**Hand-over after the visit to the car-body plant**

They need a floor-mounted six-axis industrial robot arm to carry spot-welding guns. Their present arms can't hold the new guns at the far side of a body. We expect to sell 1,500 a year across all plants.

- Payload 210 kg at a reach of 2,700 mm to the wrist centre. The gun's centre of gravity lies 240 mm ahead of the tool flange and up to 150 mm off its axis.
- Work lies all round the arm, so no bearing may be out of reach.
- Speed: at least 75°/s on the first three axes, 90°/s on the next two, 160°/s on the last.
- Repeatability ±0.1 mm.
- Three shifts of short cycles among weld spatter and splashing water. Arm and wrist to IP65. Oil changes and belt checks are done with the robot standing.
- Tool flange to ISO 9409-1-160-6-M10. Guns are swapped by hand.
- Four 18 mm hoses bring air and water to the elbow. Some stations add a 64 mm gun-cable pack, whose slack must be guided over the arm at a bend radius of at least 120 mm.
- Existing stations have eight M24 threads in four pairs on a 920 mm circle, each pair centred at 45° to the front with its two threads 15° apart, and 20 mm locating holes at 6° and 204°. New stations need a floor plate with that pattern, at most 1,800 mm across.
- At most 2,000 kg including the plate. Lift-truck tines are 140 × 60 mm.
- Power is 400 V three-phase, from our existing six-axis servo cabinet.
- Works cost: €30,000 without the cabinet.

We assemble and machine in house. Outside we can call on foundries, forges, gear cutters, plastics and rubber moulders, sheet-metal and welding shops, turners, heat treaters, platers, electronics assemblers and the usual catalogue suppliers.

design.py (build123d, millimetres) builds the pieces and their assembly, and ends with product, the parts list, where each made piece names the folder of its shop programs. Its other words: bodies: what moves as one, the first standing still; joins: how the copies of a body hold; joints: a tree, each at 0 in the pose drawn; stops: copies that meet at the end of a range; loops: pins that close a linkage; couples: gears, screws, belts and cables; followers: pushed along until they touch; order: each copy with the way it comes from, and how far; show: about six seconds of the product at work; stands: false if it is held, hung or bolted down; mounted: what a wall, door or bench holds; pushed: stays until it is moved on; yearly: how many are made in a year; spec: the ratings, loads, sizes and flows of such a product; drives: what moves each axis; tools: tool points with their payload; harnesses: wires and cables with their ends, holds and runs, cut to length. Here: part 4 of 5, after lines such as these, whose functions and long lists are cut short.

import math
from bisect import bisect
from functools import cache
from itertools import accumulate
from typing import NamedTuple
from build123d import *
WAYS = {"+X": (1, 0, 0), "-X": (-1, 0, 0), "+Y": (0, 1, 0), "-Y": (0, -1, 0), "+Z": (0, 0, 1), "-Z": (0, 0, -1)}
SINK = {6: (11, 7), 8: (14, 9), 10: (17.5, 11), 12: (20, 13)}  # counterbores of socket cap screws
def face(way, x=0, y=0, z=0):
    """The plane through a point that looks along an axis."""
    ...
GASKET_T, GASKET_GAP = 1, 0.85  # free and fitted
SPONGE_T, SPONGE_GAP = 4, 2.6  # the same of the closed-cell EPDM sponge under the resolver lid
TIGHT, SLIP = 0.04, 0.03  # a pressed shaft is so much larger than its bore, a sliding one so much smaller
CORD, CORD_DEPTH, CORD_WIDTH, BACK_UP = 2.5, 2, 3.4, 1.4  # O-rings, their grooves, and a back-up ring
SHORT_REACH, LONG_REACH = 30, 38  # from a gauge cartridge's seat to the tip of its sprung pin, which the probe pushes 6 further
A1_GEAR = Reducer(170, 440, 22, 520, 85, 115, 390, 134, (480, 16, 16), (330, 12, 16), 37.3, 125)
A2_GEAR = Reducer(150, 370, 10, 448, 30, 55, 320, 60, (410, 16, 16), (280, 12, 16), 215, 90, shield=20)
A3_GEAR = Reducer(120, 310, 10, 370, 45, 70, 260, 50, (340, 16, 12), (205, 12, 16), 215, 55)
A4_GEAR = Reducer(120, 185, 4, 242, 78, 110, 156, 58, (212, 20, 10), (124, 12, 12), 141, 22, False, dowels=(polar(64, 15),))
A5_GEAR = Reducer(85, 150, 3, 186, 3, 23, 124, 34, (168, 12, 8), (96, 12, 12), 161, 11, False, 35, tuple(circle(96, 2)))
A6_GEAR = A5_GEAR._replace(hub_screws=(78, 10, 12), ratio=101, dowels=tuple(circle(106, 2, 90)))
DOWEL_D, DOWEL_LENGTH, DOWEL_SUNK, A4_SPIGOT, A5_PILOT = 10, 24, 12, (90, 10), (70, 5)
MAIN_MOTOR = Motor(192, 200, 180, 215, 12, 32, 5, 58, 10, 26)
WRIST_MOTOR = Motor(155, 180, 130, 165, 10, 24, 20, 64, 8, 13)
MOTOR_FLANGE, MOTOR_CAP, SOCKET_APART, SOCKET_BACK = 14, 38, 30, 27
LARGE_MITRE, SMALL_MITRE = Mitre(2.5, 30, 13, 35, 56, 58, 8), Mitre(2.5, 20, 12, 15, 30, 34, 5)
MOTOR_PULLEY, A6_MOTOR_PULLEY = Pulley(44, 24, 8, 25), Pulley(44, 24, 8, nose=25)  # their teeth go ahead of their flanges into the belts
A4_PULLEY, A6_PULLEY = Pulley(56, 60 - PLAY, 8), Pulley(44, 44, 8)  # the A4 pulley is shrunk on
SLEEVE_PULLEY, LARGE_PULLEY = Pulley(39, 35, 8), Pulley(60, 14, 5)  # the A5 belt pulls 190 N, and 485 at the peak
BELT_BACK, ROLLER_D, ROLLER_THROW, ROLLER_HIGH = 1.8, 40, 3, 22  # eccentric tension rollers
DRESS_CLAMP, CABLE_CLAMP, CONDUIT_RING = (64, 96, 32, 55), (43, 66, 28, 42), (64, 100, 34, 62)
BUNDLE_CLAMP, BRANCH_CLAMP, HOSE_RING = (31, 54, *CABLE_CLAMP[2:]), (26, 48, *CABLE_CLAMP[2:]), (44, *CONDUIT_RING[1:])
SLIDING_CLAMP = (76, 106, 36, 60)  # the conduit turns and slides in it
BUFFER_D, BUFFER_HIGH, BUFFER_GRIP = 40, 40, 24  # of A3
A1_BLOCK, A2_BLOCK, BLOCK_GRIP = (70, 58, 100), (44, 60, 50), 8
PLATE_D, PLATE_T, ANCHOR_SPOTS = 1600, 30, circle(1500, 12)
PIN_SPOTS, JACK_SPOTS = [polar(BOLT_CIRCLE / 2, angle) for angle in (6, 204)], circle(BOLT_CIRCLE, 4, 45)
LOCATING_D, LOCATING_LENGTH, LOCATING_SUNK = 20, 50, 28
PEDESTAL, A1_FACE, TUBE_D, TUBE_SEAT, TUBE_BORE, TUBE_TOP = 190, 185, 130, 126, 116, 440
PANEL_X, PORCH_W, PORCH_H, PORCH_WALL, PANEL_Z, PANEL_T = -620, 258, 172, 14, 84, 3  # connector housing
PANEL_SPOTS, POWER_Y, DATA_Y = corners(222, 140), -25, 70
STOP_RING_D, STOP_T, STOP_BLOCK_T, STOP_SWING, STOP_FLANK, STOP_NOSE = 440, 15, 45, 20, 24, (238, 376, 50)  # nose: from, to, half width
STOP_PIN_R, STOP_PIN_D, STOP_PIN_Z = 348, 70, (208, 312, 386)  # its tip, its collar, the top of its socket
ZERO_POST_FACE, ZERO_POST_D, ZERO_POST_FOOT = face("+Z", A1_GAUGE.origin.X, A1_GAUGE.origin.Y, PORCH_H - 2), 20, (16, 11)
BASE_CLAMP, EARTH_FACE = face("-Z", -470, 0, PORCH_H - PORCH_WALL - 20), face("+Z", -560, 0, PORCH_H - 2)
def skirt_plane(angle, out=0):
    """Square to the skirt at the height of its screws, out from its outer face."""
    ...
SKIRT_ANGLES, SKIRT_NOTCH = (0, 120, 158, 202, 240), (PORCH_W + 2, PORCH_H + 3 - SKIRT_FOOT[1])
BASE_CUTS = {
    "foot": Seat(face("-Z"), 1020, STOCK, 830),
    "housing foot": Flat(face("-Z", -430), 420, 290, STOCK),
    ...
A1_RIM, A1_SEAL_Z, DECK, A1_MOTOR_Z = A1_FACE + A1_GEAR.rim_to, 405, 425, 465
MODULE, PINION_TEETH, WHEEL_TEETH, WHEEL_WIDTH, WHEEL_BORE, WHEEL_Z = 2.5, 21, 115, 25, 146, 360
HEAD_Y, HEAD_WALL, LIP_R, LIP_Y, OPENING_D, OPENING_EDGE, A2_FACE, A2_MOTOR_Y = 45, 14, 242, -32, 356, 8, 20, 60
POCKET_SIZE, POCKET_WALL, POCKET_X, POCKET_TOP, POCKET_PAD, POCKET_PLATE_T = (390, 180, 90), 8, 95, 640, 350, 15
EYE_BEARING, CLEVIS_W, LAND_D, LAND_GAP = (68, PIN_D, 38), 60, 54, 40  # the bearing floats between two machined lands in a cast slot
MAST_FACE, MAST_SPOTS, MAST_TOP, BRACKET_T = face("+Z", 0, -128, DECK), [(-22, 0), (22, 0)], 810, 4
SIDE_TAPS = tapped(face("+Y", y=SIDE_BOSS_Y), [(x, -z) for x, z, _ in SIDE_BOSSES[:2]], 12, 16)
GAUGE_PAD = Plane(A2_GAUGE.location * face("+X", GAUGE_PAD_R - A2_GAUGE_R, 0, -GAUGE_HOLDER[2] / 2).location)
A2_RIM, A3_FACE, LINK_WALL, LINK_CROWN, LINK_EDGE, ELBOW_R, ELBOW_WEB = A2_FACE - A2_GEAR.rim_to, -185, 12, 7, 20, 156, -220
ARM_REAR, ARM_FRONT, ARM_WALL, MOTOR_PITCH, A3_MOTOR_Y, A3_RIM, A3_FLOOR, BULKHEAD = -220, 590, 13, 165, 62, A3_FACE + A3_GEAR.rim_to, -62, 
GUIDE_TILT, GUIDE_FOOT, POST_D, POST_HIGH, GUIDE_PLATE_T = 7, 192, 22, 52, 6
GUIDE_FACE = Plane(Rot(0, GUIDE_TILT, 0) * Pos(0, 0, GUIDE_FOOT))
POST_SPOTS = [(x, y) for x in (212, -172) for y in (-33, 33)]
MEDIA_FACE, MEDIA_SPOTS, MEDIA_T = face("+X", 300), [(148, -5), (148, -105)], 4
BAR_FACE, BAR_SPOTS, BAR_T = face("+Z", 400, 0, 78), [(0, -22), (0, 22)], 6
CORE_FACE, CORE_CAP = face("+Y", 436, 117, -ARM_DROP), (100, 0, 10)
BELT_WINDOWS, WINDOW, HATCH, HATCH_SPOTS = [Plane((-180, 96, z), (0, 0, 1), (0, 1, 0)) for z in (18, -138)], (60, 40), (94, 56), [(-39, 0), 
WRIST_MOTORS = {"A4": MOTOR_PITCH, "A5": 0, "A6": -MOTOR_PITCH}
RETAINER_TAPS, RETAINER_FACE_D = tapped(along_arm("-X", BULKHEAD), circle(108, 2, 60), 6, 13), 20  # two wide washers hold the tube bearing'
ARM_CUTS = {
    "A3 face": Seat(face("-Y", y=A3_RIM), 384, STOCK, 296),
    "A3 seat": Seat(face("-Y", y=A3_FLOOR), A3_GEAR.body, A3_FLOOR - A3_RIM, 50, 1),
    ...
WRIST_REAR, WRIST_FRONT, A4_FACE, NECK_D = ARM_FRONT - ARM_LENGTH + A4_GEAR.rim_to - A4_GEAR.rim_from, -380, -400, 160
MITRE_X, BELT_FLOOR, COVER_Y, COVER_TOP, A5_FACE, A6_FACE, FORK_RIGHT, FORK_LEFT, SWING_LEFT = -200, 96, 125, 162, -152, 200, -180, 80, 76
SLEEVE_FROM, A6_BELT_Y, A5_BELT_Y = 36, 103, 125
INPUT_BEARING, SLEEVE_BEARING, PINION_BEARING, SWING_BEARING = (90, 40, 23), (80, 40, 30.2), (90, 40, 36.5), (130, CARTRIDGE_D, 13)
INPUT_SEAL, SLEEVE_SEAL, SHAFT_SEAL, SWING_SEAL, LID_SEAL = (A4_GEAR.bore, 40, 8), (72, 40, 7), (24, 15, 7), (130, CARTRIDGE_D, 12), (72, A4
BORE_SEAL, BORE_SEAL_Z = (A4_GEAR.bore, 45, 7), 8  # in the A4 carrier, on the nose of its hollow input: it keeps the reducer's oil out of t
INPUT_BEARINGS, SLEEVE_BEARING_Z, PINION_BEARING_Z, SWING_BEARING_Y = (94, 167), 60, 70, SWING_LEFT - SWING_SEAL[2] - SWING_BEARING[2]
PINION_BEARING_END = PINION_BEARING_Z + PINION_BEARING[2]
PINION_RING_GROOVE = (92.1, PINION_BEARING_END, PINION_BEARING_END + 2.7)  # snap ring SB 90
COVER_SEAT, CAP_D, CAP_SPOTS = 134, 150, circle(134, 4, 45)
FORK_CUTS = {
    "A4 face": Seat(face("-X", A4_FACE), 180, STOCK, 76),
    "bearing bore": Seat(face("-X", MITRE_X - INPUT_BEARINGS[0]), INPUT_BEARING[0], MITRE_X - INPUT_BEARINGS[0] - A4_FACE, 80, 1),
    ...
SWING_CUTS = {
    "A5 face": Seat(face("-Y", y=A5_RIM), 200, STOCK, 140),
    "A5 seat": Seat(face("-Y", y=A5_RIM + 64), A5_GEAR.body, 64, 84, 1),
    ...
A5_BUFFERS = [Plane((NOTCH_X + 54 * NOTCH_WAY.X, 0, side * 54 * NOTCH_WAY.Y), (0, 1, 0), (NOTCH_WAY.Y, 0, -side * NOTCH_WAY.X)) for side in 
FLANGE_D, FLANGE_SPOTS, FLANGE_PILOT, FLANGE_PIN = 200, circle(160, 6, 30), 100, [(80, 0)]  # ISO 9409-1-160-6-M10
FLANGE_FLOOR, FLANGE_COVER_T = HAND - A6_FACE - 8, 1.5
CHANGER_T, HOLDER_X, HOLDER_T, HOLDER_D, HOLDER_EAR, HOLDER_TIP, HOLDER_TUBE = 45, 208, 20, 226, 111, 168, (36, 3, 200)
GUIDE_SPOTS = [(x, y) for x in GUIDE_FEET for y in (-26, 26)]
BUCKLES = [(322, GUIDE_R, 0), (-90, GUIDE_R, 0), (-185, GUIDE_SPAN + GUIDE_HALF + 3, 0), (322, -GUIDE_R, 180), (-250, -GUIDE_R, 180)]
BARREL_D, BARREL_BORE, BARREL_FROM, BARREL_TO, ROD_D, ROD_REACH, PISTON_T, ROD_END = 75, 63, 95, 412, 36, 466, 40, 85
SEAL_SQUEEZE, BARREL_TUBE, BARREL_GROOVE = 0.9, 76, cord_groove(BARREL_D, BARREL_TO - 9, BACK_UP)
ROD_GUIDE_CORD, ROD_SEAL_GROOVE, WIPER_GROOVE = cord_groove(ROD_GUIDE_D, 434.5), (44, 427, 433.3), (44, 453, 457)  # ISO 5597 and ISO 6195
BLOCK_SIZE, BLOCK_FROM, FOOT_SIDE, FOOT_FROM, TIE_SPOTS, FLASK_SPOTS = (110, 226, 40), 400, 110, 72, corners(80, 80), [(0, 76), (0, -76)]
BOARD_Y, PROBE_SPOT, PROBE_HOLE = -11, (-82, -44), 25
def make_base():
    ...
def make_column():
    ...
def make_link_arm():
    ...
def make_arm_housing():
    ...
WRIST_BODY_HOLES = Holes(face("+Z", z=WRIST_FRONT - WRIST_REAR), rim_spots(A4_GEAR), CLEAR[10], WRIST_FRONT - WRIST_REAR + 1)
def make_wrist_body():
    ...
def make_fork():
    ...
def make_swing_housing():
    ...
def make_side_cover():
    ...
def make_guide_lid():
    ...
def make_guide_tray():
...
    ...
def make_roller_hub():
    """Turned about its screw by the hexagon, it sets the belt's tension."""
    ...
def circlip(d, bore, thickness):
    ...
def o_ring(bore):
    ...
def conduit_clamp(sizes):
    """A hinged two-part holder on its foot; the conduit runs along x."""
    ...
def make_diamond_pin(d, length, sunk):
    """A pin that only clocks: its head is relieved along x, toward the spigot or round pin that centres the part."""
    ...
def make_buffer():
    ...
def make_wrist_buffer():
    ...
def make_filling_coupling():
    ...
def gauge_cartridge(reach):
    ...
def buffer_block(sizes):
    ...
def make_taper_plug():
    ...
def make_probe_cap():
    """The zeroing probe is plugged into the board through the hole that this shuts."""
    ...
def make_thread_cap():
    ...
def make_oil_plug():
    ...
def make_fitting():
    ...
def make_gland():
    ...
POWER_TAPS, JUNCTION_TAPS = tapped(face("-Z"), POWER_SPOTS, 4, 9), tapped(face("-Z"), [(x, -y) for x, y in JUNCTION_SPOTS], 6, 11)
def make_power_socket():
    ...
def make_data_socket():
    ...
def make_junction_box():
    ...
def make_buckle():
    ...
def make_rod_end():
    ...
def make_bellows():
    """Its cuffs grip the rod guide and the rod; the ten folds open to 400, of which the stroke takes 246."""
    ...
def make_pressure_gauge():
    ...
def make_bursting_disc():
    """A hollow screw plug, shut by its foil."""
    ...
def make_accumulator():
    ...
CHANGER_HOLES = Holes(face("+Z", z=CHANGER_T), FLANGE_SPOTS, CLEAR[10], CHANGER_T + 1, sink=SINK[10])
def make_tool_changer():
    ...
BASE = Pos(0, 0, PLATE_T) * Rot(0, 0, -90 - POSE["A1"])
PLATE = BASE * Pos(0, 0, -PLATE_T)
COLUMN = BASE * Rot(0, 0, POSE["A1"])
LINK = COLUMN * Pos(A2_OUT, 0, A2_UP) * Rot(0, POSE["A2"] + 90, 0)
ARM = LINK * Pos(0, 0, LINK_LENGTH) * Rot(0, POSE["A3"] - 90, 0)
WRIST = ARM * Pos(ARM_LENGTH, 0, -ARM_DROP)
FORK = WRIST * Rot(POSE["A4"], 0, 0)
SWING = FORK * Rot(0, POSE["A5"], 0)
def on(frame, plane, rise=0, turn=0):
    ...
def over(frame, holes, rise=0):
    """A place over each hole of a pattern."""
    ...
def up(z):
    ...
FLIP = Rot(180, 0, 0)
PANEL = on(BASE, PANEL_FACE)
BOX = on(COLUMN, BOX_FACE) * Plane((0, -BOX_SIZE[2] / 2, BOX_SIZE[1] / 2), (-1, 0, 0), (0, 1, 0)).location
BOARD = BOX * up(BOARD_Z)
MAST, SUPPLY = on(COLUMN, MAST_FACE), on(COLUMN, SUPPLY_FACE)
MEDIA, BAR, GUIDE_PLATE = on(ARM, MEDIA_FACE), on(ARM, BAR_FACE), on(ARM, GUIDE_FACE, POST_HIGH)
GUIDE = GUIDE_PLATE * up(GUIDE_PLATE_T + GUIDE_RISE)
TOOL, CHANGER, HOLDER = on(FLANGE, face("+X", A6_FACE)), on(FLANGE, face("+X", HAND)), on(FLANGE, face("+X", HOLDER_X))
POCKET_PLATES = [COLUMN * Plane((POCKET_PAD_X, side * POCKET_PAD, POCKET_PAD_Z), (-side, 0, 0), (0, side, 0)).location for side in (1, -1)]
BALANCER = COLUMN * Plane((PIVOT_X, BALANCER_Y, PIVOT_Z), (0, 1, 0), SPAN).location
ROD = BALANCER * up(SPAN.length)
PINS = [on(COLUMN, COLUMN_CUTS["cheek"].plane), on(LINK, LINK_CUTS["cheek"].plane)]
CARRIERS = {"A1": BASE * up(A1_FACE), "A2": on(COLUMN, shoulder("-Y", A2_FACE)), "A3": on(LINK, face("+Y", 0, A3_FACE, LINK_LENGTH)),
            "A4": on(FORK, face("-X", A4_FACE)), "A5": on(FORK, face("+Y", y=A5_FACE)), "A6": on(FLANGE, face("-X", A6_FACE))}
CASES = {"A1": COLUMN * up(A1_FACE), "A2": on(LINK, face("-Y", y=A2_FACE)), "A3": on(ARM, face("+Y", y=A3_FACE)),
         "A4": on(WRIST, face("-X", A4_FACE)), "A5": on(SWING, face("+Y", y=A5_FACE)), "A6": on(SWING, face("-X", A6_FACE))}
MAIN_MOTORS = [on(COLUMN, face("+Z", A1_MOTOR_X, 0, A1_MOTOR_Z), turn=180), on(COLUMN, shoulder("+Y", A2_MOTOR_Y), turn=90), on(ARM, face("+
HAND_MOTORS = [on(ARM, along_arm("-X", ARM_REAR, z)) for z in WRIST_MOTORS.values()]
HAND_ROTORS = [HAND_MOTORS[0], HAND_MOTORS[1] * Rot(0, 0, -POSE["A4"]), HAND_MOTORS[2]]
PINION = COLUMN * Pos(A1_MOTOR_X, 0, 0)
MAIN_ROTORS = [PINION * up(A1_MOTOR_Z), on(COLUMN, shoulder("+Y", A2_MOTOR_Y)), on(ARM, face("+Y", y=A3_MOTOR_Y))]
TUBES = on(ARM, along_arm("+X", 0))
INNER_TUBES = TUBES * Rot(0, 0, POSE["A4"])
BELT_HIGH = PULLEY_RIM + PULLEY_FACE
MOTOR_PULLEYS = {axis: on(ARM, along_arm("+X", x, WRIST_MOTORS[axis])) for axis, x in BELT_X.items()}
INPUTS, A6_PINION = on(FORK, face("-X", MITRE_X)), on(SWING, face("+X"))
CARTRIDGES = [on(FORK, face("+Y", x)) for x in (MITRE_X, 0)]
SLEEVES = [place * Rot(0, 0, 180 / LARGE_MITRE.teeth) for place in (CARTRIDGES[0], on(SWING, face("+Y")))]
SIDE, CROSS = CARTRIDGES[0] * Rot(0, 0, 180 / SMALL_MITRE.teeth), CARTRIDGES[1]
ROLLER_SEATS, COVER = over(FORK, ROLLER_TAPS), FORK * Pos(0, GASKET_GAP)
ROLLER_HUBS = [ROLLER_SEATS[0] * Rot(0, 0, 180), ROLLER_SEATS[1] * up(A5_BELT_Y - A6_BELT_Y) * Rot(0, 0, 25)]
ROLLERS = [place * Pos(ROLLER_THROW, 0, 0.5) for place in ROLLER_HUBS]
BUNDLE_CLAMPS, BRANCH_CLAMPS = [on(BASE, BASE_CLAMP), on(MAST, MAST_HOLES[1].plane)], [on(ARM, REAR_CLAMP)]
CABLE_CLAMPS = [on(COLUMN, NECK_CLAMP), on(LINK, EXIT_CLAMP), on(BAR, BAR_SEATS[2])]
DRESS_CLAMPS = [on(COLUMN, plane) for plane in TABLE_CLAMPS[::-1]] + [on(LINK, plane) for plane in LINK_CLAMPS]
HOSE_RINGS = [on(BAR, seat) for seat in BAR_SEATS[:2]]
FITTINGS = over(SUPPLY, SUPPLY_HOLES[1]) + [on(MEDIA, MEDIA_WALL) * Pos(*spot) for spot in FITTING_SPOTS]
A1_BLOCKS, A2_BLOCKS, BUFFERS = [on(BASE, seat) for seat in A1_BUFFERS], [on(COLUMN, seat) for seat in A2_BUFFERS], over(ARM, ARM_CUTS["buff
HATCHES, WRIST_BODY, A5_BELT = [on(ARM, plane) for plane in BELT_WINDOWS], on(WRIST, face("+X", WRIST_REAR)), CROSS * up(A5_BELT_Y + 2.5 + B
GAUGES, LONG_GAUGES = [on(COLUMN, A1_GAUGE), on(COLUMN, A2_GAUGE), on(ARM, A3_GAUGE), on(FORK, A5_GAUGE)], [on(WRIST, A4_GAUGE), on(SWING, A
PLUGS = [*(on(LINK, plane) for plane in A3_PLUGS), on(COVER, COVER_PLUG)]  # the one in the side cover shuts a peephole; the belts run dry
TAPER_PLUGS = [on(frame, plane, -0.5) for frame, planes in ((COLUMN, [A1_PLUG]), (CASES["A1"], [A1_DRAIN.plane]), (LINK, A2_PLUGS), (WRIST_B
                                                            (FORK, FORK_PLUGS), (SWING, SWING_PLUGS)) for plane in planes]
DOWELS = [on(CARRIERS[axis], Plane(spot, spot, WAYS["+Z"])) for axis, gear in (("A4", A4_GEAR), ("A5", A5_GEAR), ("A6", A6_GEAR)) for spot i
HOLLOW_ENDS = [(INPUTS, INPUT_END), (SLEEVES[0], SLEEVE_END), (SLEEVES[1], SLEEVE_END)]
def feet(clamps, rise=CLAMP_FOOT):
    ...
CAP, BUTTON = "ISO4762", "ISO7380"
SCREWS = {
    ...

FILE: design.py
    "A3 buffer screw": (CAP, 16, 45, "arm", [place * up(BUFFER_GRIP) for place in BUFFERS]),
    "Retainer screw": (BUTTON, 6, 12, "arm", over(ARM, RETAINER_TAPS, 1.6)),
    "Hatch screw": (BUTTON, 5, 12, "arm", [place * Pos(*spot, PANEL_T + GASKET_GAP) for place in HATCHES for spot in HATCH_SPOTS]),
    "Wrist motor screw": (CAP, 10, 30, "arm", [place for axis in WRIST_MOTORS for place in over(ARM, ARM_CUTS[f"{axis} motor screws"], MOTOR_FLANGE)]),
    "A4 pulley screw": (CAP, 8, 20, "A4 rotor", over(HAND_ROTORS[0], rotor_tap(WRIST_MOTOR), 5)),
    "A6 pulley screw": (CAP, 8, 20, "A6 rotor", over(HAND_ROTORS[2], rotor_tap(WRIST_MOTOR), 5)),
    "Tube set screw": ("ISO4026", 4, 4, "A5 rotor", over(INNER_TUBES, A5_TUBE.holes[0])),
    "Wrist screw": (CAP, 10, 150, "arm", over(WRIST_BODY, WRIST_BODY_HOLES)),
    "Post screw": (CAP, 10, 75, "arm", [GUIDE_PLATE * Pos(*spot, GUIDE_PLATE_T) for spot in POST_SPOTS]),
    "Guide screw": ("TAPPING", 4.8, 19, "arm", [GUIDE_PLATE * Pos(*spot) * FLIP for spot in GUIDE_SPOTS]),
    "Media plate screw": (CAP, 8, 16, "arm", [MEDIA * Pos(*spot, MEDIA_T) for spot in MEDIA_SPOTS]),
    "Junction screw": (CAP, 6, 12, "arm", over(MEDIA, JUNCTION_TAPS)),
    "Bar screw": (CAP, 8, 20, "arm", [BAR * Pos(*spot, BAR_T) for spot in BAR_SPOTS]),
    "Bar clamp screw": (CAP, 8, 25, "arm", feet(HOSE_RINGS + CABLE_CLAMPS[2:])),
    "Rear clamp screw": (CAP, 8, 20, "arm", feet(BRANCH_CLAMPS)),
    "A4 carrier screw": (CAP, 12, 110, "fork", over(FORK, FORK_CUTS["A4 screws"], reducer_levels(A4_GEAR)[2])),
    "Cartridge screw": (CAP, 6, 20, "fork", [place for frame in CARTRIDGES for place in over(frame, CARTRIDGE.holes[0])]),
    "A5 carrier screw": (CAP, 12, 30, "fork", over(FORK, FORK_CUTS["A5 screws"])),
    "Cover screw": (CAP, 6, 20, "fork", over(FORK, FORK_CUTS["cover screws"], COVER_SEAT - COVER_Y + GASKET_GAP)),
    "Cap screw": (BUTTON, 6, 12, "fork", over(FORK, FORK_CUTS["cap screws"], PANEL_T + GASKET_GAP)),
    "A6 roller screw": (BUTTON, 8, 35, "fork", [ROLLER_HUBS[0] * up(ROLLER_HIGH)]),
    "A5 roller screw": (BUTTON, 8, 55, "fork", [ROLLER_HUBS[1] * up(ROLLER_HIGH)]),
    "Side pulley screw": (BUTTON, 5, 12, "A5 side", over(SIDE, END_TAP, 2)),
    "Cross pulley screw": (BUTTON, 5, 12, "A5 cross", over(CROSS, END_TAP, 2)),
    "A5 case screw": (CAP, 8, 25, "swing", over(SWING, SWING_CUTS["A5 screws"], 11)),
    "A6 case screw": (CAP, 8, 25, "swing", over(SWING, SWING_CUTS["A6 screws"], 11)),
    "Flange screw": (CAP, 12, 25, "flange", over(TOOL, TOOL_FLANGE.holes[0], -SINK[12][1])),
    "Changer screw": (CAP, 10, 50, "flange", over(CHANGER, CHANGER_HOLES, -SINK[10][1])),
    "Holder screw": (CAP, 10, 55, "flange", over(HOLDER, HOLDER_HOLES, -20))}


def screws(name):
    standard, d, length, _, places = SCREWS[name]
    return [place * screw(standard, d, length) for place in places]


def keys(*seats):
    return [on(frame, key_plane(seat)) * key(*seat[2:]) for frame, seat in seats]


def in_groove(frame, groove):
    return frame * up(groove[2] - CORD_WIDTH / 2) * o_ring(groove[0])


def main_bearings(gear, axis):
    low, high, _, wide, _ = reducer_levels(gear)
    return [CASES[axis] * up(z) * reducer_bearing(gear) for z in (low - wide, high)]


def lobed_discs(gear, axis):
    low, high, *_ = reducer_levels(gear)
    return [CARRIERS[axis] * up(z) * reducer_disc(gear) for z in (low, (low + high) / 2)]


def eccentric_shafts(gear, axis):
    return [CARRIERS[axis] * Pos(*spot) * reducer_crank(gear) for spot in reducer_posts(gear)[2]]


def inside(motor, name, places):
    z, part = motor_insides(motor)[name]
    return [place * up(z) * part for place in places]


if __name__ == "__main__":
    buffer, plug, taper_plug, fitting, gland, buckle, flask = make_buffer(), make_oil_plug(), make_taper_plug(), make_fitting(), make_gland(), make_buckle(), make_accumulator()
    pocket, pocket_plate, pivot_pin, post = make_fork_pocket(), make_pocket_plate(), make_pivot_pin(), make_guide_post()
    cartridge, sleeve, thread_cap, belt_hatch, hatch_gasket = make_bearing_cartridge(), make_bevel_sleeve(), make_thread_cap(), make_belt_hatch(), make_hatch_gasket()
    tube_bearing, input_bearing, sleeve_bearing = bearing(95, 60, 18), bearing(*INPUT_BEARING), bearing(*SLEEVE_BEARING)
    swing_bearing, pinion_bearing, eye_bearing = bearing(*SWING_BEARING), bearing(*PINION_BEARING), bearing(*EYE_BEARING)
    assembly = Compound(children=[
        PLATE * make_floor_plate(),  # Floor plate-1
        *[PLATE * Pos(*spot) * ring(20, 0, 55) for spot in ANCHOR_SPOTS],  # Anchor
        *[PLATE * Pos(*spot, PLATE_T) * ring(50, 21, 4) for spot in ANCHOR_SPOTS],  # Anchor washer
        *[PLATE * Pos(*spot, PLATE_T + 4) * nut(20, 30, 18) for spot in ANCHOR_SPOTS],  # Anchor nut
        BASE * Pos(*PIN_SPOTS[0], -LOCATING_SUNK) * ring(LOCATING_D, 0, LOCATING_LENGTH),  # Locating pin-1
        on(BASE, Plane(PIN_SPOTS[1], Vector(PIN_SPOTS[0]) - Vector(PIN_SPOTS[1]), WAYS["+Z"])) * make_diamond_pin(LOCATING_D, LOCATING_LENGTH, LOCATING_SUNK),  # Diamond pin-1
        *[place * ring(44, 25, 4) for place in over(BASE, BASE_CUTS["bolts"])],  # Base washer
        BASE * make_base(),  # Base-1
        BASE * make_base_skirt(),  # Base skirt-1
        *[on(BASE, skirt_plane(angle)) * ring(18, 6.4, 1.6) for angle in SKIRT_ANGLES],  # Skirt washer
        on(BASE, EARTH_FACE) * ring(16, 8.4, 1.6),  # Earth washer-1
        BASE * make_guard_tube(),  # Guard tube-1
        BASE * up(PEDESTAL) * make_trailing_stop(),  # Trailing stop-1
        BASE * up(PEDESTAL + STOP_T) * make_stop_block(),  # Stop block-1
        on(BASE, ZERO_POST_FACE) * make_zero_post(),  # Zero post-1
        PANEL * make_connector_panel(),  # Connector panel-1
        PANEL * up(PANEL_T) * make_power_socket(),  # Motor socket-1
        PANEL * Pos(DATA_Y, 0, PANEL_T) * make_data_socket(),  # Data socket-1
        PANEL * Pos(DATA_Y, 0, -5) * nut(DATA_THREAD, 30, 5),  # Socket nut-1
        CASES["A1"] * reducer_case(A1_GEAR),  # A1 pin ring-1
        CARRIERS["A1"] * reducer_carrier(A1_GEAR),  # A1 carrier-1
        *main_bearings(A1_GEAR, "A1"),  # A1 main bearing
        *lobed_discs(A1_GEAR, "A1"),  # A1 lobed disc
        *eccentric_shafts(A1_GEAR, "A1"),  # A1 eccentric shaft
        CASES["A1"] * make_a1_input(),  # A1 input-1
        COLUMN * up(WHEEL_Z) * make_centre_gear(),  # Centre gear-1
        PINION * make_a1_pinion(),  # A1 pinion-1
        COLUMN * make_column(),  # Column-1
        COLUMN * up(A1_SEAL_Z) * ring(160, TUBE_D, 12),  # A1 seal-1
        COLUMN * Pos(STOP_PIN_R, 0) * make_stop_pin(),  # Stop pin-1
        *[place * thread_cap for place in over(COLUMN, SIDE_TAPS)],  # Thread cap
        on(COLUMN, GAUGE_PAD) * make_gauge_holder(),  # Gauge holder-1
        COLUMN * make_shoulder_band(),  # Shoulder band-1
        *[place * pocket_plate for place in POCKET_PLATES],  # Pocket plate
        *[COLUMN * Pos(POCKET_X, side * (POCKET_PAD + POCKET_PLATE_T + POCKET_SIZE[1] / 2), POCKET_TOP - POCKET_SIZE[2] / 2) * pocket for side in (1, -1)],  # Fork pocket
        MAST * make_cable_mast(),  # Cable mast-1
        SUPPLY * make_supply_bracket(),  # Supply bracket-1
        BOX * make_resolver_box(),  # Resolver box-1
        BOARD * make_resolver_board(),  # Resolver board-1
        on(BOX, BOX_RIM) * make_lid_gasket(),  # Lid gasket-1
        on(BOX, BOX_RIM, SPONGE_GAP) * make_resolver_lid(),  # Resolver lid-1
        on(BOX, BOX_RIM, SPONGE_GAP) * Pos(*PROBE_SPOT) * make_probe_cap(),  # Probe cap-1
        *[place * gland for place in over(BOX, BOX_CUTS["glands"])],  # Gland
        *[place * motor_housing(MAIN_MOTOR) for place in MAIN_MOTORS],  # Main motor housing
        *[place * motor_rotor(MAIN_MOTOR) for place in MAIN_ROTORS],  # Main motor rotor
        *inside(MAIN_MOTOR, "stator", MAIN_MOTORS),  # Main motor stator
        *inside(MAIN_MOTOR, "brake", MAIN_MOTORS),  # Main motor brake
        *inside(MAIN_MOTOR, "resolver", MAIN_MOTORS),  # Main motor resolver
        CASES["A2"] * reducer_case(A2_GEAR),  # A2 pin ring-1
        CARRIERS["A2"] * reducer_carrier(A2_GEAR),  # A2 carrier-1
        *main_bearings(A2_GEAR, "A2"),  # A2 main bearing
        *lobed_discs(A2_GEAR, "A2"),  # A2 lobed disc
        *eccentric_shafts(A2_GEAR, "A2"),  # A2 eccentric shaft
        CARRIERS["A2"] * input_gear(A2_GEAR, A2_FACE - A2_MOTOR_Y + MAIN_MOTOR.collar),  # A2 input-1
        CARRIERS["A2"] * ring(A2_GEAR.bore, INPUT_D, 8),  # A2 seal-1
        LINK * make_link_arm(),  # Link arm-1
        BALANCER * make_balancer_foot(),  # Balancer foot-1
        *[on(eye, face("+X", -EYE_BEARING[2] / 2)) * eye_bearing["outer"] for eye in (BALANCER, ROD)],  # Eye bearing outer
        *[on(eye, face("+X", -EYE_BEARING[2] / 2)) * eye_bearing["inner"] for eye in (BALANCER, ROD)],  # Eye bearing inner
        BALANCER * make_balancer_barrel(),  # Balancer barrel-1
        in_groove(BALANCER, BARREL_GROOVE),  # Barrel O-ring-1
        BALANCER * up(BARREL_GROOVE[1]) * ring(BARREL_D, BARREL_GROOVE[0], BACK_UP),  # Back-up ring-1
        over(BALANCER, HEAD_PORTS)[0] * make_filling_coupling(),  # Filling coupling-1
        over(BALANCER, HEAD_PORTS)[1] * make_pressure_gauge(),  # Pressure gauge-1
        over(BALANCER, HEAD_PORTS)[2] * make_bursting_disc(),  # Bursting disc-1
        BALANCER * make_balancer_head(),  # Balancer head-1
        BALANCER * make_rod_guide(),  # Rod guide-1
        in_groove(BALANCER, ROD_GUIDE_CORD),  # Guide O-ring-1
        BALANCER * up(ROD_SEAL_GROOVE[2] - 6) * ring(ROD_SEAL_GROOVE[0], ROD_D - 2 * SEAL_SQUEEZE, 6),  # Rod seal-1
        BALANCER * up(WIPER_GROOVE[1]) * ring(WIPER_GROOVE[0], ROD_D - 2 * SEAL_SQUEEZE, 4),  # Rod wiper-1
        *[BALANCER * Pos(*spot, BLOCK_FROM) * flask for spot in FLASK_SPOTS],  # Accumulator
        *[BALANCER * Pos(*spot, BLOCK_FROM + BLOCK_SIZE[2]) * nut(12, 18, 10.8) for spot in TIE_SPOTS],  # Tie nut
        BALANCER * make_balancer_cover(),  # Balancer cover-1
        BALANCER * up(BLOCK_FROM + BLOCK_SIZE[2]) * make_bellows(),  # Bellows-1
        ROD * make_piston_rod(),  # Piston rod-1
        ROD * up(SEAL_GROOVE[1]) * ring(BARREL_BORE + 2 * SEAL_SQUEEZE, SEAL_GROOVE[0], 8),  # Piston seal-1
        ROD * make_rod_end(),  # Rod end-1
        *[place * pivot_pin for place in PINS],  # Pivot pin
        CASES["A3"] * reducer_case(A3_GEAR),  # A3 pin ring-1
        CARRIERS["A3"] * reducer_carrier(A3_GEAR),  # A3 carrier-1
        *main_bearings(A3_GEAR, "A3"),  # A3 main bearing
        *lobed_discs(A3_GEAR, "A3"),  # A3 lobed disc
        *eccentric_shafts(A3_GEAR, "A3"),  # A3 eccentric shaft
        CASES["A3"] * input_gear(A3_GEAR, A3_MOTOR_Y - MAIN_MOTOR.collar - A3_FACE),  # A3 input-1
        on(ARM, face("+Y", y=A3_FLOOR)) * ring(68, INPUT_D, 8),  # A3 seal-1
        ARM * make_arm_housing(),  # Arm housing-1
        *[place * motor_housing(WRIST_MOTOR) for place in HAND_MOTORS],  # Wrist motor housing
        *[place * motor_rotor(WRIST_MOTOR) for place in HAND_ROTORS],  # Wrist motor rotor
        *inside(WRIST_MOTOR, "stator", HAND_MOTORS),  # Wrist motor stator
        *inside(WRIST_MOTOR, "brake", HAND_MOTORS),  # Wrist motor brake
        *inside(WRIST_MOTOR, "resolver", HAND_MOTORS),  # Wrist motor resolver
        MOTOR_PULLEYS["A4"] * make_motor_pulley(),  # Motor pulley-1
        MOTOR_PULLEYS["A6"] * make_a6_motor_pulley(),  # A6 motor pulley-1
        *[place * hatch_gasket for place in HATCHES],  # Hatch gasket
        *[place * up(GASKET_GAP) * belt_hatch for place in HATCHES],  # Belt hatch
        on(ARM, CORE_FACE, -CORE_CAP[2] - 1) * ring(*CORE_CAP),  # Core cap-1
        *[HAND_ROTORS[k] * up(-WRIST_MOTOR.reach - 5) * ring(30, 8.4, 4) for k in (0, 2)],  # Motor washer
        TUBES * up(BELT_X["A4"] + BELT_HIGH) * FLIP * make_a4_pulley(),  # A4 pulley-1
        INNER_TUBES * up(BELT_X["A6"] + BELT_HIGH) * FLIP * make_a6_pulley(),  # A6 pulley-1
        TUBES * up(BELT_X["A4"] + 2.5) * Rot(0, 0, 90) * belt(A4_PULLEY, MOTOR_PULLEY, MOTOR_PITCH),  # A4 belt-1
        TUBES * up(BELT_X["A6"] + 2.5) * Rot(0, 0, -90) * belt(A6_PULLEY, MOTOR_PULLEY, MOTOR_PITCH),  # A6 belt-1
        TUBES * make_a4_drive_tube(),  # A4 drive tube-1
        INNER_TUBES * make_a5_drive_tube(),  # A5 drive tube-1
        INNER_TUBES * make_a6_drive_tube(),  # A6 drive tube-1
        TUBES * up(BELT_X["A6"]) * ring(43, A5_NOSE[0] + 0.2, THRUST_T - 0.05),  # Tube thrust washer-1
        TUBES * up(BULKHEAD) * tube_bearing["outer"],  # Tube bearing outer-1
        TUBES * up(BULKHEAD) * tube_bearing["inner"],  # Tube bearing inner-1
        *[place * ring(18, 6.4, 1.6) for place in over(ARM, RETAINER_TAPS)],  # Retainer washer
        TUBES * up(NEEDLE_X) * ring(52 + TIGHT, 45.04, 20),  # Tube needle bearing-1
        CASES["A4"] * reducer_case(A4_GEAR),  # A4 pin ring-1
        CARRIERS["A4"] * reducer_carrier(A4_GEAR),  # A4 carrier-1
        *main_bearings(A4_GEAR, "A4"),  # A4 main bearing
        *lobed_discs(A4_GEAR, "A4"),  # A4 lobed disc
        CASES["A4"] * make_a4_input(),  # A4 input-1
        CASES["A4"] * up(A4_GEAR.length) * make_reducer_lid(),  # Reducer lid-1

        CASES["A4"] * up(A4_GEAR.length - LID_SEAL[2]) * ring(*LID_SEAL),  # Lid seal-1
        CARRIERS["A4"] * up(BORE_SEAL_Z) * ring(*BORE_SEAL),  # Bore seal-1
        CARRIERS["A4"] * up(-7) * ring(*INPUT_SEAL),  # Input seal-1
        in_groove(CARRIERS["A4"], A4_CORD),  # Spigot O-ring-1
        *[place * make_diamond_pin(DOWEL_D, DOWEL_LENGTH, DOWEL_LENGTH - DOWEL_SUNK) for place in DOWELS],  # Carrier dowel
        WRIST_BODY * make_wrist_body(),  # Wrist body-1
        on(WRIST, face("+X", WRIST_FRONT - 14)) * ring(180, NECK_D, 12),  # A4 seal-1
        FORK * make_fork(),  # Fork-1
        on(FORK, face("+Y", y=FORK_RIGHT), -0.5) * make_centring_plug(),  # Centring plug-1
        *[on(FORK, plane) * make_wrist_buffer() for plane in A5_BUFFERS],  # Wrist buffer
        on(FORK, face("+Y", y=COVER_Y)) * make_cover_gasket(),  # Cover gasket-1
        COVER * make_side_cover(),  # Side cover-1
        on(FORK, face("-Y", y=FORK_RIGHT)) * make_cap_gasket(),  # Cap gasket-1
        on(FORK, face("-Y", y=FORK_RIGHT), GASKET_GAP) * make_fork_cap(),  # Fork cap-1
        INPUTS * make_a5_input_shaft(),  # A5 input shaft-1
        INPUTS * make_a6_input_shaft(),  # A6 input shaft-1
        *[INPUTS * up(z) * input_bearing["outer"] for z in INPUT_BEARINGS],  # Input bearing outer
        *[INPUTS * up(z) * input_bearing["inner"] for z in INPUT_BEARINGS],  # Input bearing inner
        INPUTS * make_bearing_spacer(),  # Bearing spacer-1
        *[place * cartridge for place in CARTRIDGES],  # Bearing cartridge
        *[place * up(SLEEVE_BEARING_Z) * sleeve_bearing["outer"] for place in CARTRIDGES],  # Sleeve bearing outer
        *[place * up(SLEEVE_BEARING_Z) * sleeve_bearing["inner"] for place in CARTRIDGES],  # Sleeve bearing inner
        *[place * sleeve for place in SLEEVES],  # Bevel sleeve
        *[place * up(z) * ring(21 + TIGHT, 15.04, 16) for place, end in HOLLOW_ENDS for z in (SLEEVE_FROM, end - 24)],  # Needle bearing
        *[place * up(end - SEAL_ROOM) * ring(SHAFT_SEAL[0] + TIGHT, *SHAFT_SEAL[1:]) for place, end in HOLLOW_ENDS],  # Shaft seal
        *[place * up(CARTRIDGE_TOP - SEAL_ROOM) * ring(*SLEEVE_SEAL) for place in CARTRIDGES],  # Sleeve seal
        *[in_groove(place, CARTRIDGE_CORD) for place in CARTRIDGES],  # Cartridge O-ring
        *[place * ring(30, 15.2, THRUST_T - 0.05) for place in (*(frame * up(SMALL_MITRE.back) for frame in (INPUTS, SIDE, CROSS)), INPUTS * up(INPUT_GROOVE[1]) * FLIP)],  # Thrust washer
        *[place * up(A5_BELT_Y) * FLIP * ring(40, 15.2, THRUST_T - 0.05) for place in (SIDE, CROSS)],  # Wide thrust washer
        *[place * circlip(18.7, INPUT_GROOVE[0], 1) for place in (INPUTS * up(INPUT_GROOVE[1]), CROSS * up(CROSS_GROOVE[2]) * FLIP)],  # Shaft circlip
        *[place * up(CARTRIDGE_GROOVE[2]) * FLIP * circlip(CARTRIDGE_GROOVE[0], 75.3, 2.5) for place in CARTRIDGES],  # Bore circlip
        SIDE * make_side_shaft(),  # Side shaft-1
        CROSS * make_cross_shaft(),  # Cross shaft-1
        A6_PINION * make_pinion_shaft(),  # Pinion shaft-1
        A6_PINION * up(PINION_BEARING_Z) * pinion_bearing["outer"],  # Pinion bearing outer-1
        A6_PINION * up(PINION_BEARING_Z) * pinion_bearing["inner"],  # Pinion bearing inner-1
        A6_PINION * up(PINION_BEARING_END) * circlip(46.5, PINION_GROOVE[0], 1.75),  # Pinion circlip-1
        A6_PINION * up(PINION_BEARING_END) * circlip(PINION_RING_GROOVE[0], 85.3, 2.5),  # Nose circlip-1
        *[place * mitre_gear(LARGE_MITRE) for place in (INPUTS, *SLEEVES, A6_PINION)],  # Large mitre gear
        *[place * mitre_gear(SMALL_MITRE) for place in (INPUTS, SIDE)],  # Small mitre gear
        *[place * make_sleeve_pulley() for place in (SLEEVES[0] * up(A6_BELT_Y), SLEEVES[1] * up(A6_BELT_Y + BELT_HIGH) * FLIP)],  # Sleeve pulley
        *[place * make_large_pulley() for place in (CROSS * up(A5_BELT_Y), SIDE * up(A5_BELT_Y + BELT_HIGH) * FLIP)],  # Large pulley
        *[place * up(A5_BELT_Y + BELT_HIGH) * ring(20, 5.3, 1.5) for place in (SIDE, CROSS)],  # Pulley washer
        CROSS * up(A6_BELT_Y + 2.5) * belt(SLEEVE_PULLEY, SLEEVE_PULLEY, MITRE_X, (CROSS.inverse() * ROLLERS[0]).position),  # A6 wrist belt-1
        A5_BELT * belt(LARGE_PULLEY, LARGE_PULLEY, MITRE_X, (A5_BELT.inverse() * ROLLERS[1]).position),  # A5 wrist belt-1
        *[place * make_roller_hub() for place in ROLLER_HUBS],  # Roller hub
        *[place * bearing(ROLLER_D, 17, 17)["outer"] for place in ROLLERS],  # Roller
        ROLLER_SEATS[1] * ring(14, 8.4, A5_BELT_Y - A6_BELT_Y),  # Roller spacer-1
        *keys((TUBES, A4_TUBE.seats[0]), (INNER_TUBES, A6_TUBE.seats[0]), (SLEEVES[0], BEVEL_SLEEVE.seats[1]), (SLEEVES[1], BEVEL_SLEEVE.seats[1])),  # Pulley key
        *keys(*((place, GEAR_KEY) for place in (INPUTS, *SLEEVES, A6_PINION))),  # Gear key
        *keys((INPUTS, PINION_KEY), (SIDE, PINION_KEY), (SIDE, END_KEY), (CROSS, END_KEY)),  # Short key
        *keys((INPUTS, A5_INPUT.seats[1]), (CROSS, CROSS_SHAFT.seats[0]), (A6_PINION, PINION_SHAFT.seats[1])),  # Long key
        *keys((INPUTS, A6_INPUT.seats[1])),  # Tube key
        SWING * make_swing_housing(),  # Swing housing-1
        CROSS * up(SWING_BEARING_Y) * swing_bearing["outer"],  # Swing bearing outer-1
        CROSS * up(SWING_BEARING_Y) * swing_bearing["inner"],  # Swing bearing inner-1
        CROSS * up(SWING_LEFT - SWING_SEAL[2]) * ring(*SWING_SEAL),  # A5 seal-1
        CASES["A5"] * reducer_case(A5_GEAR),  # A5 pin ring-1
        CARRIERS["A5"] * reducer_carrier(A5_GEAR),  # A5 carrier-1
        *main_bearings(A5_GEAR, "A5"),  # A5 main bearing
        *lobed_discs(A5_GEAR, "A5"),  # A5 lobed disc
        CARRIERS["A5"] * make_hand_input(),  # A5 input-1
        CASES["A6"] * reducer_case(A6_GEAR),  # A6 pin ring-1
        CARRIERS["A6"] * reducer_carrier(A6_GEAR),  # A6 carrier-1
        *main_bearings(A6_GEAR, "A6"),  # A6 main bearing
        *lobed_discs(A6_GEAR, "A6"),  # A6 lobed disc
        CASES["A6"] * make_hand_input(),  # A6 input-1
        TOOL * make_tool_flange(),  # Tool flange-1
        TOOL * up(FLANGE_FLOOR - 5) * ring(20, 0, 4),  # Flange plug-1
        TOOL * up(FLANGE_FLOOR) * make_flange_cover(),  # Flange cover-1
        CHANGER * Pos(*FLANGE_PIN[0]) * make_diamond_pin(DOWEL_D, DOWEL_LENGTH, 14),  # Flange pin-1
        CHANGER * make_tool_changer(),  # Tool changer-1
        HOLDER * make_holder_arm(),  # Holder arm-1
        HOLDER * make_holder_cap(),  # Holder cap-1
        on(HOLDER, face("+X", HOLDER_TIP, 0, HOLDER_T / 2)) * make_holder_tube(),  # Holder tube-1
        *[on(ARM, GUIDE_FACE) * Pos(*spot) * post for spot in POST_SPOTS],  # Guide post
        GUIDE_PLATE * make_guide_plate(),  # Guide plate-1
        GUIDE * make_guide_tray(),  # Guide tray-1
        GUIDE * make_guide_lid(),  # Guide lid-1
        *[GUIDE * Pos(x, y) * Rot(0, 0, turn) * buckle for x, y, turn in BUCKLES],  # Buckle
        MEDIA * make_media_plate(),  # Media plate-1
        MEDIA * up(MEDIA_T) * make_junction_box(),  # Junction box-1
        BAR * make_hose_bar(),  # Hose bar-1
        *[place * fitting for place in FITTINGS],  # Fitting
        *[place * up(-BRACKET_T - 8) * nut(16, 24, 8) for place in FITTINGS],  # Fitting nut
        *[place * conduit_clamp(CABLE_CLAMP) for place in CABLE_CLAMPS],  # Cable clamp
        *[place * conduit_clamp(DRESS_CLAMP) for place in DRESS_CLAMPS[:3]],  # Conduit clamp
        DRESS_CLAMPS[3] * conduit_clamp(SLIDING_CLAMP),  # Conduit guide-1
        *[place * conduit_clamp(BUNDLE_CLAMP) for place in BUNDLE_CLAMPS],  # Bundle clamp
        BRANCH_CLAMPS[0] * conduit_clamp(BRANCH_CLAMP),  # Branch clamp-1
        HOSE_RINGS[0] * conduit_clamp(CONDUIT_RING),  # Conduit ring-1
        HOSE_RINGS[1] * conduit_clamp(HOSE_RING),  # Hose ring-1
        *[place * FLIP * nut(8, 13, 6.8, 2.4) for place in feet(BUNDLE_CLAMPS[1:], -BRACKET_T) + feet(HOSE_RINGS + CABLE_CLAMPS[2:], -BAR_T)],  # Clamp nut
        *[place * buffer for place in BUFFERS],  # Buffer
        *[place * buffer_block(A1_BLOCK) for place in A1_BLOCKS],  # A1 buffer
        *[place * buffer_block(A2_BLOCK) for place in A2_BLOCKS],  # A2 buffer
        *[place * gauge_cartridge(SHORT_REACH) for place in GAUGES],  # Gauge cartridge
        *[place * gauge_cartridge(LONG_REACH) for place in LONG_GAUGES],  # Long gauge cartridge
        *[place * taper_plug for place in TAPER_PLUGS],  # Taper plug
        *[place * plug for place in PLUGS],  # Oil plug
        *screws("Base bolt"),  # Base bolt
        *screws("Earth screw"),  # Earth screw
        *screws("Skirt screw"),  # Skirt screw
        *screws("Panel screw"),  # Panel screw
        *screws("Socket screw"),  # Socket screw
        *screws("Base clamp screw"),  # Base clamp screw
        *screws("A1 buffer screw"),  # A1 buffer screw
        *screws("A1 carrier screw"),  # A1 carrier screw
        *screws("A1 case screw"),  # A1 case screw
        *screws("Centre gear screw"),  # Centre gear screw
        *screws("Pinion screw"),  # Pinion screw
        *screws("A1 motor screw"),  # A1 motor screw
        *screws("A2 motor screw"),  # A2 motor screw
        *screws("A2 carrier screw"),  # A2 carrier screw
        *screws("A2 buffer screw"),  # A2 buffer screw
        *screws("Band screw"),  # Band screw
        *screws("Gauge holder screw"),  # Gauge holder screw
        *screws("Pocket screw"),  # Pocket screw
        *screws("Pivot screw"),  # Pivot screw
        *screws("Bracket screw"),  # Bracket screw
        *screws("Mast clamp screw"),  # Mast clamp screw
        *screws("Column clamp screw"),  # Column clamp screw
        *screws("Box screw"),  # Box screw
        *screws("Board screw"),  # Board screw
        *screws("Lid screw"),  # Lid screw
        *screws("A2 case screw"),  # A2 case screw
        *screws("A3 carrier screw"),  # A3 carrier screw
        *screws("Crank screw"),  # Crank screw
        *screws("Link clamp screw"),  # Link clamp screw
        *screws("Tie rod"),  # Tie rod
        *screws("Passage plug"),  # Passage plug
        *screws("Balancer cover screw"),  # Balancer cover screw
        *screws("A3 case screw"),  # A3 case screw
        *screws("A3 motor screw"),  # A3 motor screw
        *screws("A3 buffer screw"),  # A3 buffer screw
        *screws("Retainer screw"),  # Retainer screw
        *screws("Hatch screw"),  # Hatch screw
        *screws("Wrist motor screw"),  # Wrist motor screw
        *screws("A4 pulley screw"),  # A4 pulley screw
        *screws("A6 pulley screw"),  # A6 pulley screw
        *screws("Tube set screw"),  # Tube set screw
        *screws("Wrist screw"),  # Wrist screw
        *screws("Post screw"),  # Post screw
        *screws("Guide screw"),  # Guide screw
        *screws("Media plate screw"),  # Media plate screw
        *screws("Junction screw"),  # Junction screw
        *screws("Bar screw"),  # Bar screw
        *screws("Bar clamp screw"),  # Bar clamp screw
        *screws("Rear clamp screw"),  # Rear clamp screw
        *screws("A4 carrier screw"),  # A4 carrier screw
        *screws("Cartridge screw"),  # Cartridge screw
        *screws("A5 carrier screw"),  # A5 carrier screw
        *screws("Cover screw"),  # Cover screw
        *screws("Cap screw"),  # Cap screw
        *screws("A6 roller screw"),  # A6 roller screw
        *screws("A5 roller screw"),  # A5 roller screw
        *screws("Side pulley screw"),  # Side pulley screw
        *screws("Cross pulley screw"),  # Cross pulley screw
        *screws("A5 case screw"),  # A5 case screw
        *screws("A6 case screw"),  # A6 case screw
        *screws("Flange screw"),  # Flange screw
        *screws("Changer screw"),  # Changer screw
        *screws("Holder screw"),  # Holder screw
    ])


# ---- The product

def point(frame, x=0, y=0, z=0):
    return [round(v, 4) for v in (frame * Pos(x, y, z)).position]


def toward(frame, way="+Z"):
    return [round(v, 7) for v in (frame * Pos(*WAYS.get(way, way))).position - frame.position]


def one(*names):
    return [f"{name}-1" for name in names]


def some(name, *numbers):
    return [f"{name}-{k}" for k in numbers]


def run(name, first, last):
    return some(name, *range(first, last + 1))


def made(finish, material, *names, **more):
    return {name: {"folder": name.lower().replace(" ", "_"), "material": material, "finish": finish, **more} for name in names}


def bought(name, grams, finish="steel", material="steel", **more):
    return {"bought": name, "grams": round(grams), "finish": finish, "material": material, **more}


def female(*patterns):
    return [{"male": False, "d": holes.d, "pitch": holes.pitch, "from": point(place), "to": point(place, z=-holes.tap)} for holes in patterns for place in over(Pos(), holes)]


def thread(male, d, pitch, start, end):
    return [{"male": male, "d": d, "pitch": pitch, "from": [0, 0, start], "to": [0, 0, end]}]


ORANGE, BLACK, GREY = "#d4622a paint", "#1f1f1f paint", "#8f9496 plastic"
REDUCERS = {"A1": A1_GEAR, "A2": A2_GEAR, "A3": A3_GEAR, "A4": A4_GEAR, "A5": A5_GEAR, "A6": A6_GEAR}
REDUCER_TORQUE = {"A1": 4900, "A2": 7000, "A3": 4400, "A4": 1400, "A5": 1200, "A6": 1200}
MOTORS = {"Main": (MAIN_MOTOR, "servomotor 400 V 5 kW 27 N m 3000 rpm with 24 V brake and resolver"), "Wrist": (WRIST_MOTOR, "servomotor 400 V 2.5 kW 11 N m 3000 rpm with 24 V brake and resolver")}


def reducer_pieces(kind):
    gear = REDUCERS[kind]
    name, grams = f"cycloidal reducer {REDUCER_TORQUE[kind]} N m {gear.ratio}:1 with main bearings, lip seal and O-rings", 1000 * gear.kg
    pieces = {f"{kind} pin ring": bought(name, (0.32 if gear.two_stage else 0.4) * grams, BLACK if gear is A4_GEAR else ORANGE, threads=female(A1_DRAIN) if gear is A1_GEAR else []),
              f"{kind} carrier": bought(name, 0.36 * grams, threads=[] if gear is A4_GEAR else female(carrier_holes(gear))),
              f"{kind} main bearing": bought(name, 0.025 * grams),
              f"{kind} lobed disc": bought(name, (0.095 if gear.two_stage else 0.07) * grams),
              f"{kind} input": bought(name, (0.02 if gear.two_stage else 0.05) * grams, threads=female(HUB_TAPS) if gear is A1_GEAR else [])}
    return pieces | ({f"{kind} eccentric shaft": bought(name, 0.02 * grams)} if gear.two_stage else {})


def motor_pieces(kind):
    motor, name = MOTORS[kind]
    grams = 1000 * motor.kg
    return {f"{kind} motor housing": bought(name, 0.22 * grams, BLACK, "aluminium"), f"{kind} motor stator": bought(name, 0.42 * grams, "copper"),
            f"{kind} motor rotor": bought(name, 0.25 * grams, threads=female(rotor_tap(motor))),
            f"{kind} motor brake": bought(name, 0.09 * grams, "blackened steel"), f"{kind} motor resolver": bought(name, 0.02 * grams, "brass")}


def bearing_pieces(kind, name, grams):
    return {f"{kind} bearing outer": bought(name, 0.65 * grams), f"{kind} bearing inner": bought(name, 0.35 * grams)}


def rubber(name, grams, material="rubber FKM"):
    return bought(name, grams, "black rubber", material)


PIECES = {
    **made("#6f84a3 paint", "mild steel S235", "Floor plate"),
    **made(ORANGE, "ductile iron", "Base", "Column", "Link arm", "Fork", "Swing housing"),
    **made(ORANGE, "aluminium A356", "Arm housing", "Side cover"),
    **made(ORANGE, "aluminium 6061-T6", "Wrist body"),
    **made("#242322 plastic", "ABS", "Base skirt"),
    **made(GREY, "PA6-GF30", "Guide tray", "Guide lid"),
    **made(BLACK, "mild steel S235", "Connector panel", "Shoulder band", "Pocket plate", "Fork pocket", "Cable mast", "Supply bracket", "Balancer cover", "Fork cap",
           "Holder arm", "Holder cap", "Holder tube", "Guide plate", "Media plate", "Hose bar", "Resolver lid"),
    **made(ORANGE, "mild steel S235", "Belt hatch"),
    **made(BLACK, "aluminium A356", "Resolver box"),
    **made(BLACK, "ductile iron", "Balancer foot", threads=female(FOOT_CUTS["tie bolts"])),
    **made(BLACK, "ductile iron", "Balancer head"),
    **made("bronze", "phosphor bronze", "Rod guide"),
    **made(BLACK, "structural steel S355", "Balancer barrel"),
    **made("black rubber", "rubber NBR", "Cover gasket", "Cap gasket", "Hatch gasket"),  # motor flanges, the faces of the carriers and the reducer lid take liquid sealant
    **made("black rubber", "foam", "Lid gasket"),
    **made("black plastic", "PVC", "Flange cover"),
    **made("blackened steel", "structural steel S355", "Guard tube", "Bearing spacer", "Trailing stop", "Stop block", "Reducer lid", "Guide post", "A4 drive tube", "A5 drive tube"),
    **made("blackened steel", "steel C45", "Tool flange", "Bearing cartridge", "Motor pulley", "A4 pulley", "A6 pulley", "Sleeve pulley", "A6 motor pulley", "Large pulley",
           "Centring plug", "Zero post", "Gauge holder"),
    **made("blackened steel", "alloy steel 42CrMo4", "Pivot pin", "Stop pin"),
    **made("steel", "alloy steel 42CrMo4", "Centre gear", "A1 pinion", "A6 drive tube", "A6 input shaft", "Bevel sleeve", "Pinion shaft"),
    **made("steel", "case-hardening steel 16MnCr5", "A5 input shaft", "Side shaft", "Cross shaft"),
    **made("chrome", "steel C45", "Piston rod", threads=thread(True, *ROD_THREAD)),
    **made("green", "FR4", "Resolver board"),
    **{name: sizes for kind in REDUCERS for name, sizes in reducer_pieces(kind).items()},
    **motor_pieces("Main"), **motor_pieces("Wrist"),
    **bearing_pieces("Tube", "ball bearing 6012-2RS C4 60x95x18", 420), **bearing_pieces("Input", "ball bearing 6308 40x90x23", 630),
    **bearing_pieces("Sleeve", "double-row angular-contact bearing 3208 40x80x30.2", 590), **bearing_pieces("Swing", "thin-section ball bearing 61821 105x130x13", 320),
    **bearing_pieces("Pinion", "double-row angular-contact bearing 3308 40x90x36.5", 950),
    **bearing_pieces("Eye", "sealed and greased cylindrical roller bearing SL04 5008-PP 40x68x38", 550),
    **{name: {"bought": f"{standard} {'M' * (standard != 'TAPPING')}{d}x{length}"} for name, (standard, d, length, *_) in SCREWS.items()},
    "Wrist screw": {"bought": "ISO4762 M10x150", "finish": ORANGE},
    "Cover screw": {"bought": "ISO4762 M6x20", "finish": ORANGE},
    "Tube needle bearing": bought("drawn-cup needle bearing HK4520-2RS 45x52x20", 56),
    "Needle bearing": bought("drawn-cup needle bearing HK1516-2RS 15x21x16", 15),
    "Anchor": bought("bonded anchor stud M20, the part above the floor", 135, "zinc steel", threads=thread(True, 20, 2.5, 0, 55)),
    "Anchor washer": bought("heavy washer 21x50x4", 51, "zinc steel"),
    "Anchor nut": {"bought": "ISO4032 M20"},
    "Base washer": {"bought": "ISO7089 M24"},
    "Locating pin": {"bought": "ISO2338 20x50"},
    "Diamond pin": bought(f"ground dowel pin {LOCATING_D}x{LOCATING_LENGTH} with a diamond head", 100),
    **{name: bought(f"ground dowel pin {DOWEL_D}x{DOWEL_LENGTH} with a diamond head", 12) for name in ("Flange pin", "Carrier dowel")},
    "Tie nut": {"bought": "ISO4032 M12"},
    "Clamp nut": {"bought": "ISO7040 M8"},
    "Earth washer": {"bought": "ISO7089 M8"},
    **{name: bought("wide washer 6.4x18x1.6", 3, "blackened steel") for name in ("Skirt washer", "Retainer washer")},
    "Thrust washer": bought("oil-filled sintered bronze thrust washer 15x30x2", 7, "bronze", "bronze"),
    "Wide thrust washer": bought("oil-filled sintered bronze thrust washer 15x40x2", 14, "bronze", "bronze"),
    "Tube thrust washer": bought("oil-filled sintered bronze thrust washer 28x43x2", 11, "bronze", "bronze"),
    "Shaft circlip": bought("circlip DIN 471 15x1", 1, "blackened steel", "spring steel", flexible=True),
    "Pinion circlip": bought("circlip DIN 471 40x1.75", 6, "blackened steel", "spring steel", flexible=True),
    "Bore circlip": bought("flat wire snap ring clip SB 80, 3.4x2.5", 16, "blackened steel", "spring steel", flexible=True),
    "Nose circlip": bought("flat wire snap ring clip SB 90, 3.4x2.5", 18, "blackened steel", "spring steel", flexible=True),
    **{name: bought("eccentric belt tension roller 40x17 with sealed ball bearing", 65) for name in ("Roller hub", "Roller")},
    "Roller spacer": bought("steel spacer 8.4x14x22", 17, "zinc steel"),
    "Passage plug": bought("self-sealing taper plug DIN 906 M10x1", 4, threads=thread(True, 10, 1, 0, -8)),
    "Filling coupling": bought("filling and test coupling M10x1, 400 bar, with seal and cap", 70, "zinc steel", threads=thread(True, 10, 1, 0, -8.5)),
    "Bursting disc": bought("bursting disc screw plug M10x1, 330 bar, with seal", 15, "steel", "stainless steel 304", threads=thread(True, 10, 1, 0, -8.5)),
    "Pressure gauge": bought("pressure gauge 40, 0 to 400 bar, M10x1 with seal", 90, "steel", "stainless steel 304", threads=thread(True, 10, 1, 0, -8.5)),
    **{f"{name} O-ring": {"bought": f"ORING {groove[0]}x{CORD}", "material": "rubber NBR"}
       for name, groove in (("Barrel", BARREL_GROOVE), ("Guide", ROD_GUIDE_CORD), ("Cartridge", CARTRIDGE_CORD), ("Spigot", A4_CORD))},
    "Back-up ring": bought("split back-up ring 71x75x1.4", 1, "white plastic", "PTFE", flexible=True),
    "Probe cap": rubber("blind grommet 25 for 3 mm sheet", 5, "rubber EPDM"),
    "Thread cap": bought("threaded blanking cap M12", 2, GREY, "PA6", threads=thread(True, 12, 1.75, 0, -9)),
    "Flange plug": rubber("sealing end cap 20x4", 3, "rubber NBR"), "Core cap": rubber("sealing end cap 100x10", 75, "rubber NBR"),
    "Wrist buffer": bought("rubber bump stop 20x8 with M6 stud", 10, "black rubber", "rubber NR", threads=thread(True, 6, 1, 0, -6)),
    "Fitting nut": {"bought": "ISO4035 M16x1.5"},
    "Gland": bought("EMC cable gland M16x1.5 with screen contact", 32, "nickel", "brass", threads=thread(True, 16, 1.5, 0, -8)),
    "Motor washer": bought("wide washer 8.4x30x4", 20),
    "Pulley washer": bought("wide washer 5.3x20x1.5", 3),
    "Pulley key": bought("parallel key DIN 6885 8x5x16", 5), "Gear key": bought("parallel key DIN 6885 8x5x16", 5), "Tube key": bought("parallel key DIN 6885 8x5x25", 7),
    "Short key": bought("parallel key DIN 6885 5x5x14", 3), "Long key": bought("parallel key DIN 6885 5x5x40", 8),
    "Large mitre gear": bought("hardened mitre gear module 2.5, 30 teeth, bore 35", 460),
    "Small mitre gear": bought("case-hardened mitre gear module 2.5, 20 teeth, bore 15", 130),  # it carries 9 N m, and 23 at the peak
    "A4 belt": rubber("carbon-cord toothed belt HTD 580-5M-15", 36, "rubber CR"), "A6 belt": rubber("carbon-cord toothed belt HTD 550-5M-15", 34, "rubber CR"),
    "A5 wrist belt": rubber("carbon-cord toothed belt HTD 710-5M-15", 44, "rubber CR"), "A6 wrist belt": rubber("carbon-cord toothed belt HTD 600-5M-15", 37, "rubber CR"),
    "A1 seal": rubber("radial lip seal 130x160x12", 130), "A2 seal": rubber("radial lip seal 45x60x8", 18),
    "A3 seal": rubber("radial lip seal 45x68x8", 25), "A4 seal": rubber("radial lip seal 160x180x12", 110),
    **{f"{name} seal": rubber(f"radial lip seal {bore}x{d}x{width}", grams)
       for name, (d, bore, width), grams in (("A5", SWING_SEAL, 90), ("Bore", BORE_SEAL, 14), ("Input", INPUT_SEAL, 20), ("Lid", LID_SEAL, 22), ("Sleeve", SLEEVE_SEAL, 32), ("Shaft", SHAFT_SEAL, 4))},
    "Rod seal": rubber("rod seal 36x44x6 for 40 MPa", 4, "rubber NBR"), "Rod wiper": rubber("rod wiper seal 36x44x4", 3, "rubber NBR"),
    "Piston seal": rubber("compact piston seal 63x53x8 with guide rings", 10, "rubber NBR"),

    "Bellows": rubber("rod bellows 36x52x88, 70 to 400 long", 80, "rubber NBR"),
    "Rod end": bought("hydraulic rod end, bearing seat 68, M30x2", 1200, "blackened steel", threads=thread(False, *ROD_THREAD[:2], -ROD_END, 40 - ROD_END)),
    "Accumulator": bought("nitrogen accumulator 0.75 l 330 bar, M16x1.5 with seal", 3100, BLACK, threads=thread(True, 16, 1.5, 0, 12)),
    "Buffer": bought("polyurethane stop buffer 40x40 with steel core and foot", 130, "black rubber", "polyurethane"),
    **{f"{axis} buffer": bought("polyurethane buffer block {}x{}x{}, 95 Shore A, on a steel foot".format(*sizes), grams, "black rubber", "polyurethane")
       for axis, sizes, grams in (("A1", A1_BLOCK, 660), ("A2", A2_BLOCK, 280))},
    **{name: bought(f"zeroing gauge cartridge M12 with sealed pin {reach} and cap", 60, "zinc steel", threads=thread(True, 12, 1.75, 0, -10))
       for name, reach in (("Gauge cartridge", SHORT_REACH), ("Long gauge cartridge", LONG_REACH))},
    "Taper plug": bought("magnetic self-sealing taper plug DIN 906 M16x1.5", 13, "zinc steel", threads=thread(True, 16, 1.5, 0, -10)),
    "Oil plug": bought("magnetic screw plug DIN 908 M16x1.5", 24, ORANGE, threads=thread(True, 16, 1.5, 0, -12)),
    "Fitting": bought("bulkhead hose fitting M16x1.5", 130, "nickel", "brass", threads=thread(True, 16, 1.5, 0, -34)),
    "Cable clamp": bought("conduit clamp NW 32", 110, "black plastic", "PA6"),
    "Conduit guide": bought("sliding conduit holder NW 48", 210, "black plastic", "PA6"),
    "Bundle clamp": bought("cable clamp 31", 95, "black plastic", "PA6"),
    "Branch clamp": bought("cable clamp 26", 85, "black plastic", "PA6"),
    "Conduit ring": bought("conduit end clamp NW 48 with wear ring", 210, "black plastic", "PA6"),
    "Conduit clamp": bought("conduit clamp NW 48", 190, "black plastic", "PA6"),
    "Hose ring": bought("hose bundle clamp 44 with wear ring", 240, "black plastic", "PA6"),
    "Buckle": bought("spring clip 44x18", 8, "steel", "stainless spring steel 301", flexible=True),
    "Junction box": bought("blanked fieldbus interface housing 56x78x26", 160, "grey paint", "aluminium", threads=female(JUNCTION_TAPS)),
    "Motor socket": bought("heavy-duty bulkhead socket size 24B, six 6-pole modules, 500 V 16 A", 420, "grey paint", "aluminium", threads=female(POWER_TAPS)),
    "Data socket": bought("M23 panel socket, 12 poles", 60, "nickel", "brass", threads=thread(True, DATA_THREAD, 1.5, 0, -14)),
    "Socket nut": bought("lock nut M25x1.5", 12, "nickel", "brass", threads=thread(False, DATA_THREAD, 1.5, 0, 5)),
    "Tool changer": bought("manual tool changer, robot half, for ISO 9409-1-160", 3900, "aluminium", "aluminium")}


def case_of(axis):
    return [f"{axis} pin ring-1", *some(f"{axis} main bearing", 1, 2)]


def carrier_of(axis):
    return [f"{axis} carrier-1", *some(f"{axis} lobed disc", 1, 2), *run(f"{axis} eccentric shaft", 1, 3 * REDUCERS[axis].two_stage)]


def reducer_of(axis):
    return [*case_of(axis), *carrier_of(axis), f"{axis} input-1"]


def stator_of(kind, *numbers):
    return [f"{kind} motor {part}-{k}" for k in numbers for part in ("housing", "stator", "brake", "resolver")]


def motor_of(kind, k):
    return [*stator_of(kind, k), f"{kind} motor rotor-{k}"]


def bearing_of(kind, k=1):
    return [f"{kind} bearing outer-{k}", f"{kind} bearing inner-{k}"]


def sleeve_of(k):
    return [f"Bevel sleeve-{k}", f"Sleeve bearing inner-{k}", f"Sleeve pulley-{k}", f"Large mitre gear-{k + 1}", f"Gear key-{k + 1}", f"Pulley key-{k + 2}", f"Shaft seal-{k + 1}",
            *some("Needle bearing", 2 * k + 1, 2 * k + 2)]


MEMBERS = {
    "base": [*one("Floor plate", "Base"), *carrier_of("A1")],
    "trailing stop": one("Trailing stop", "Stop block"),
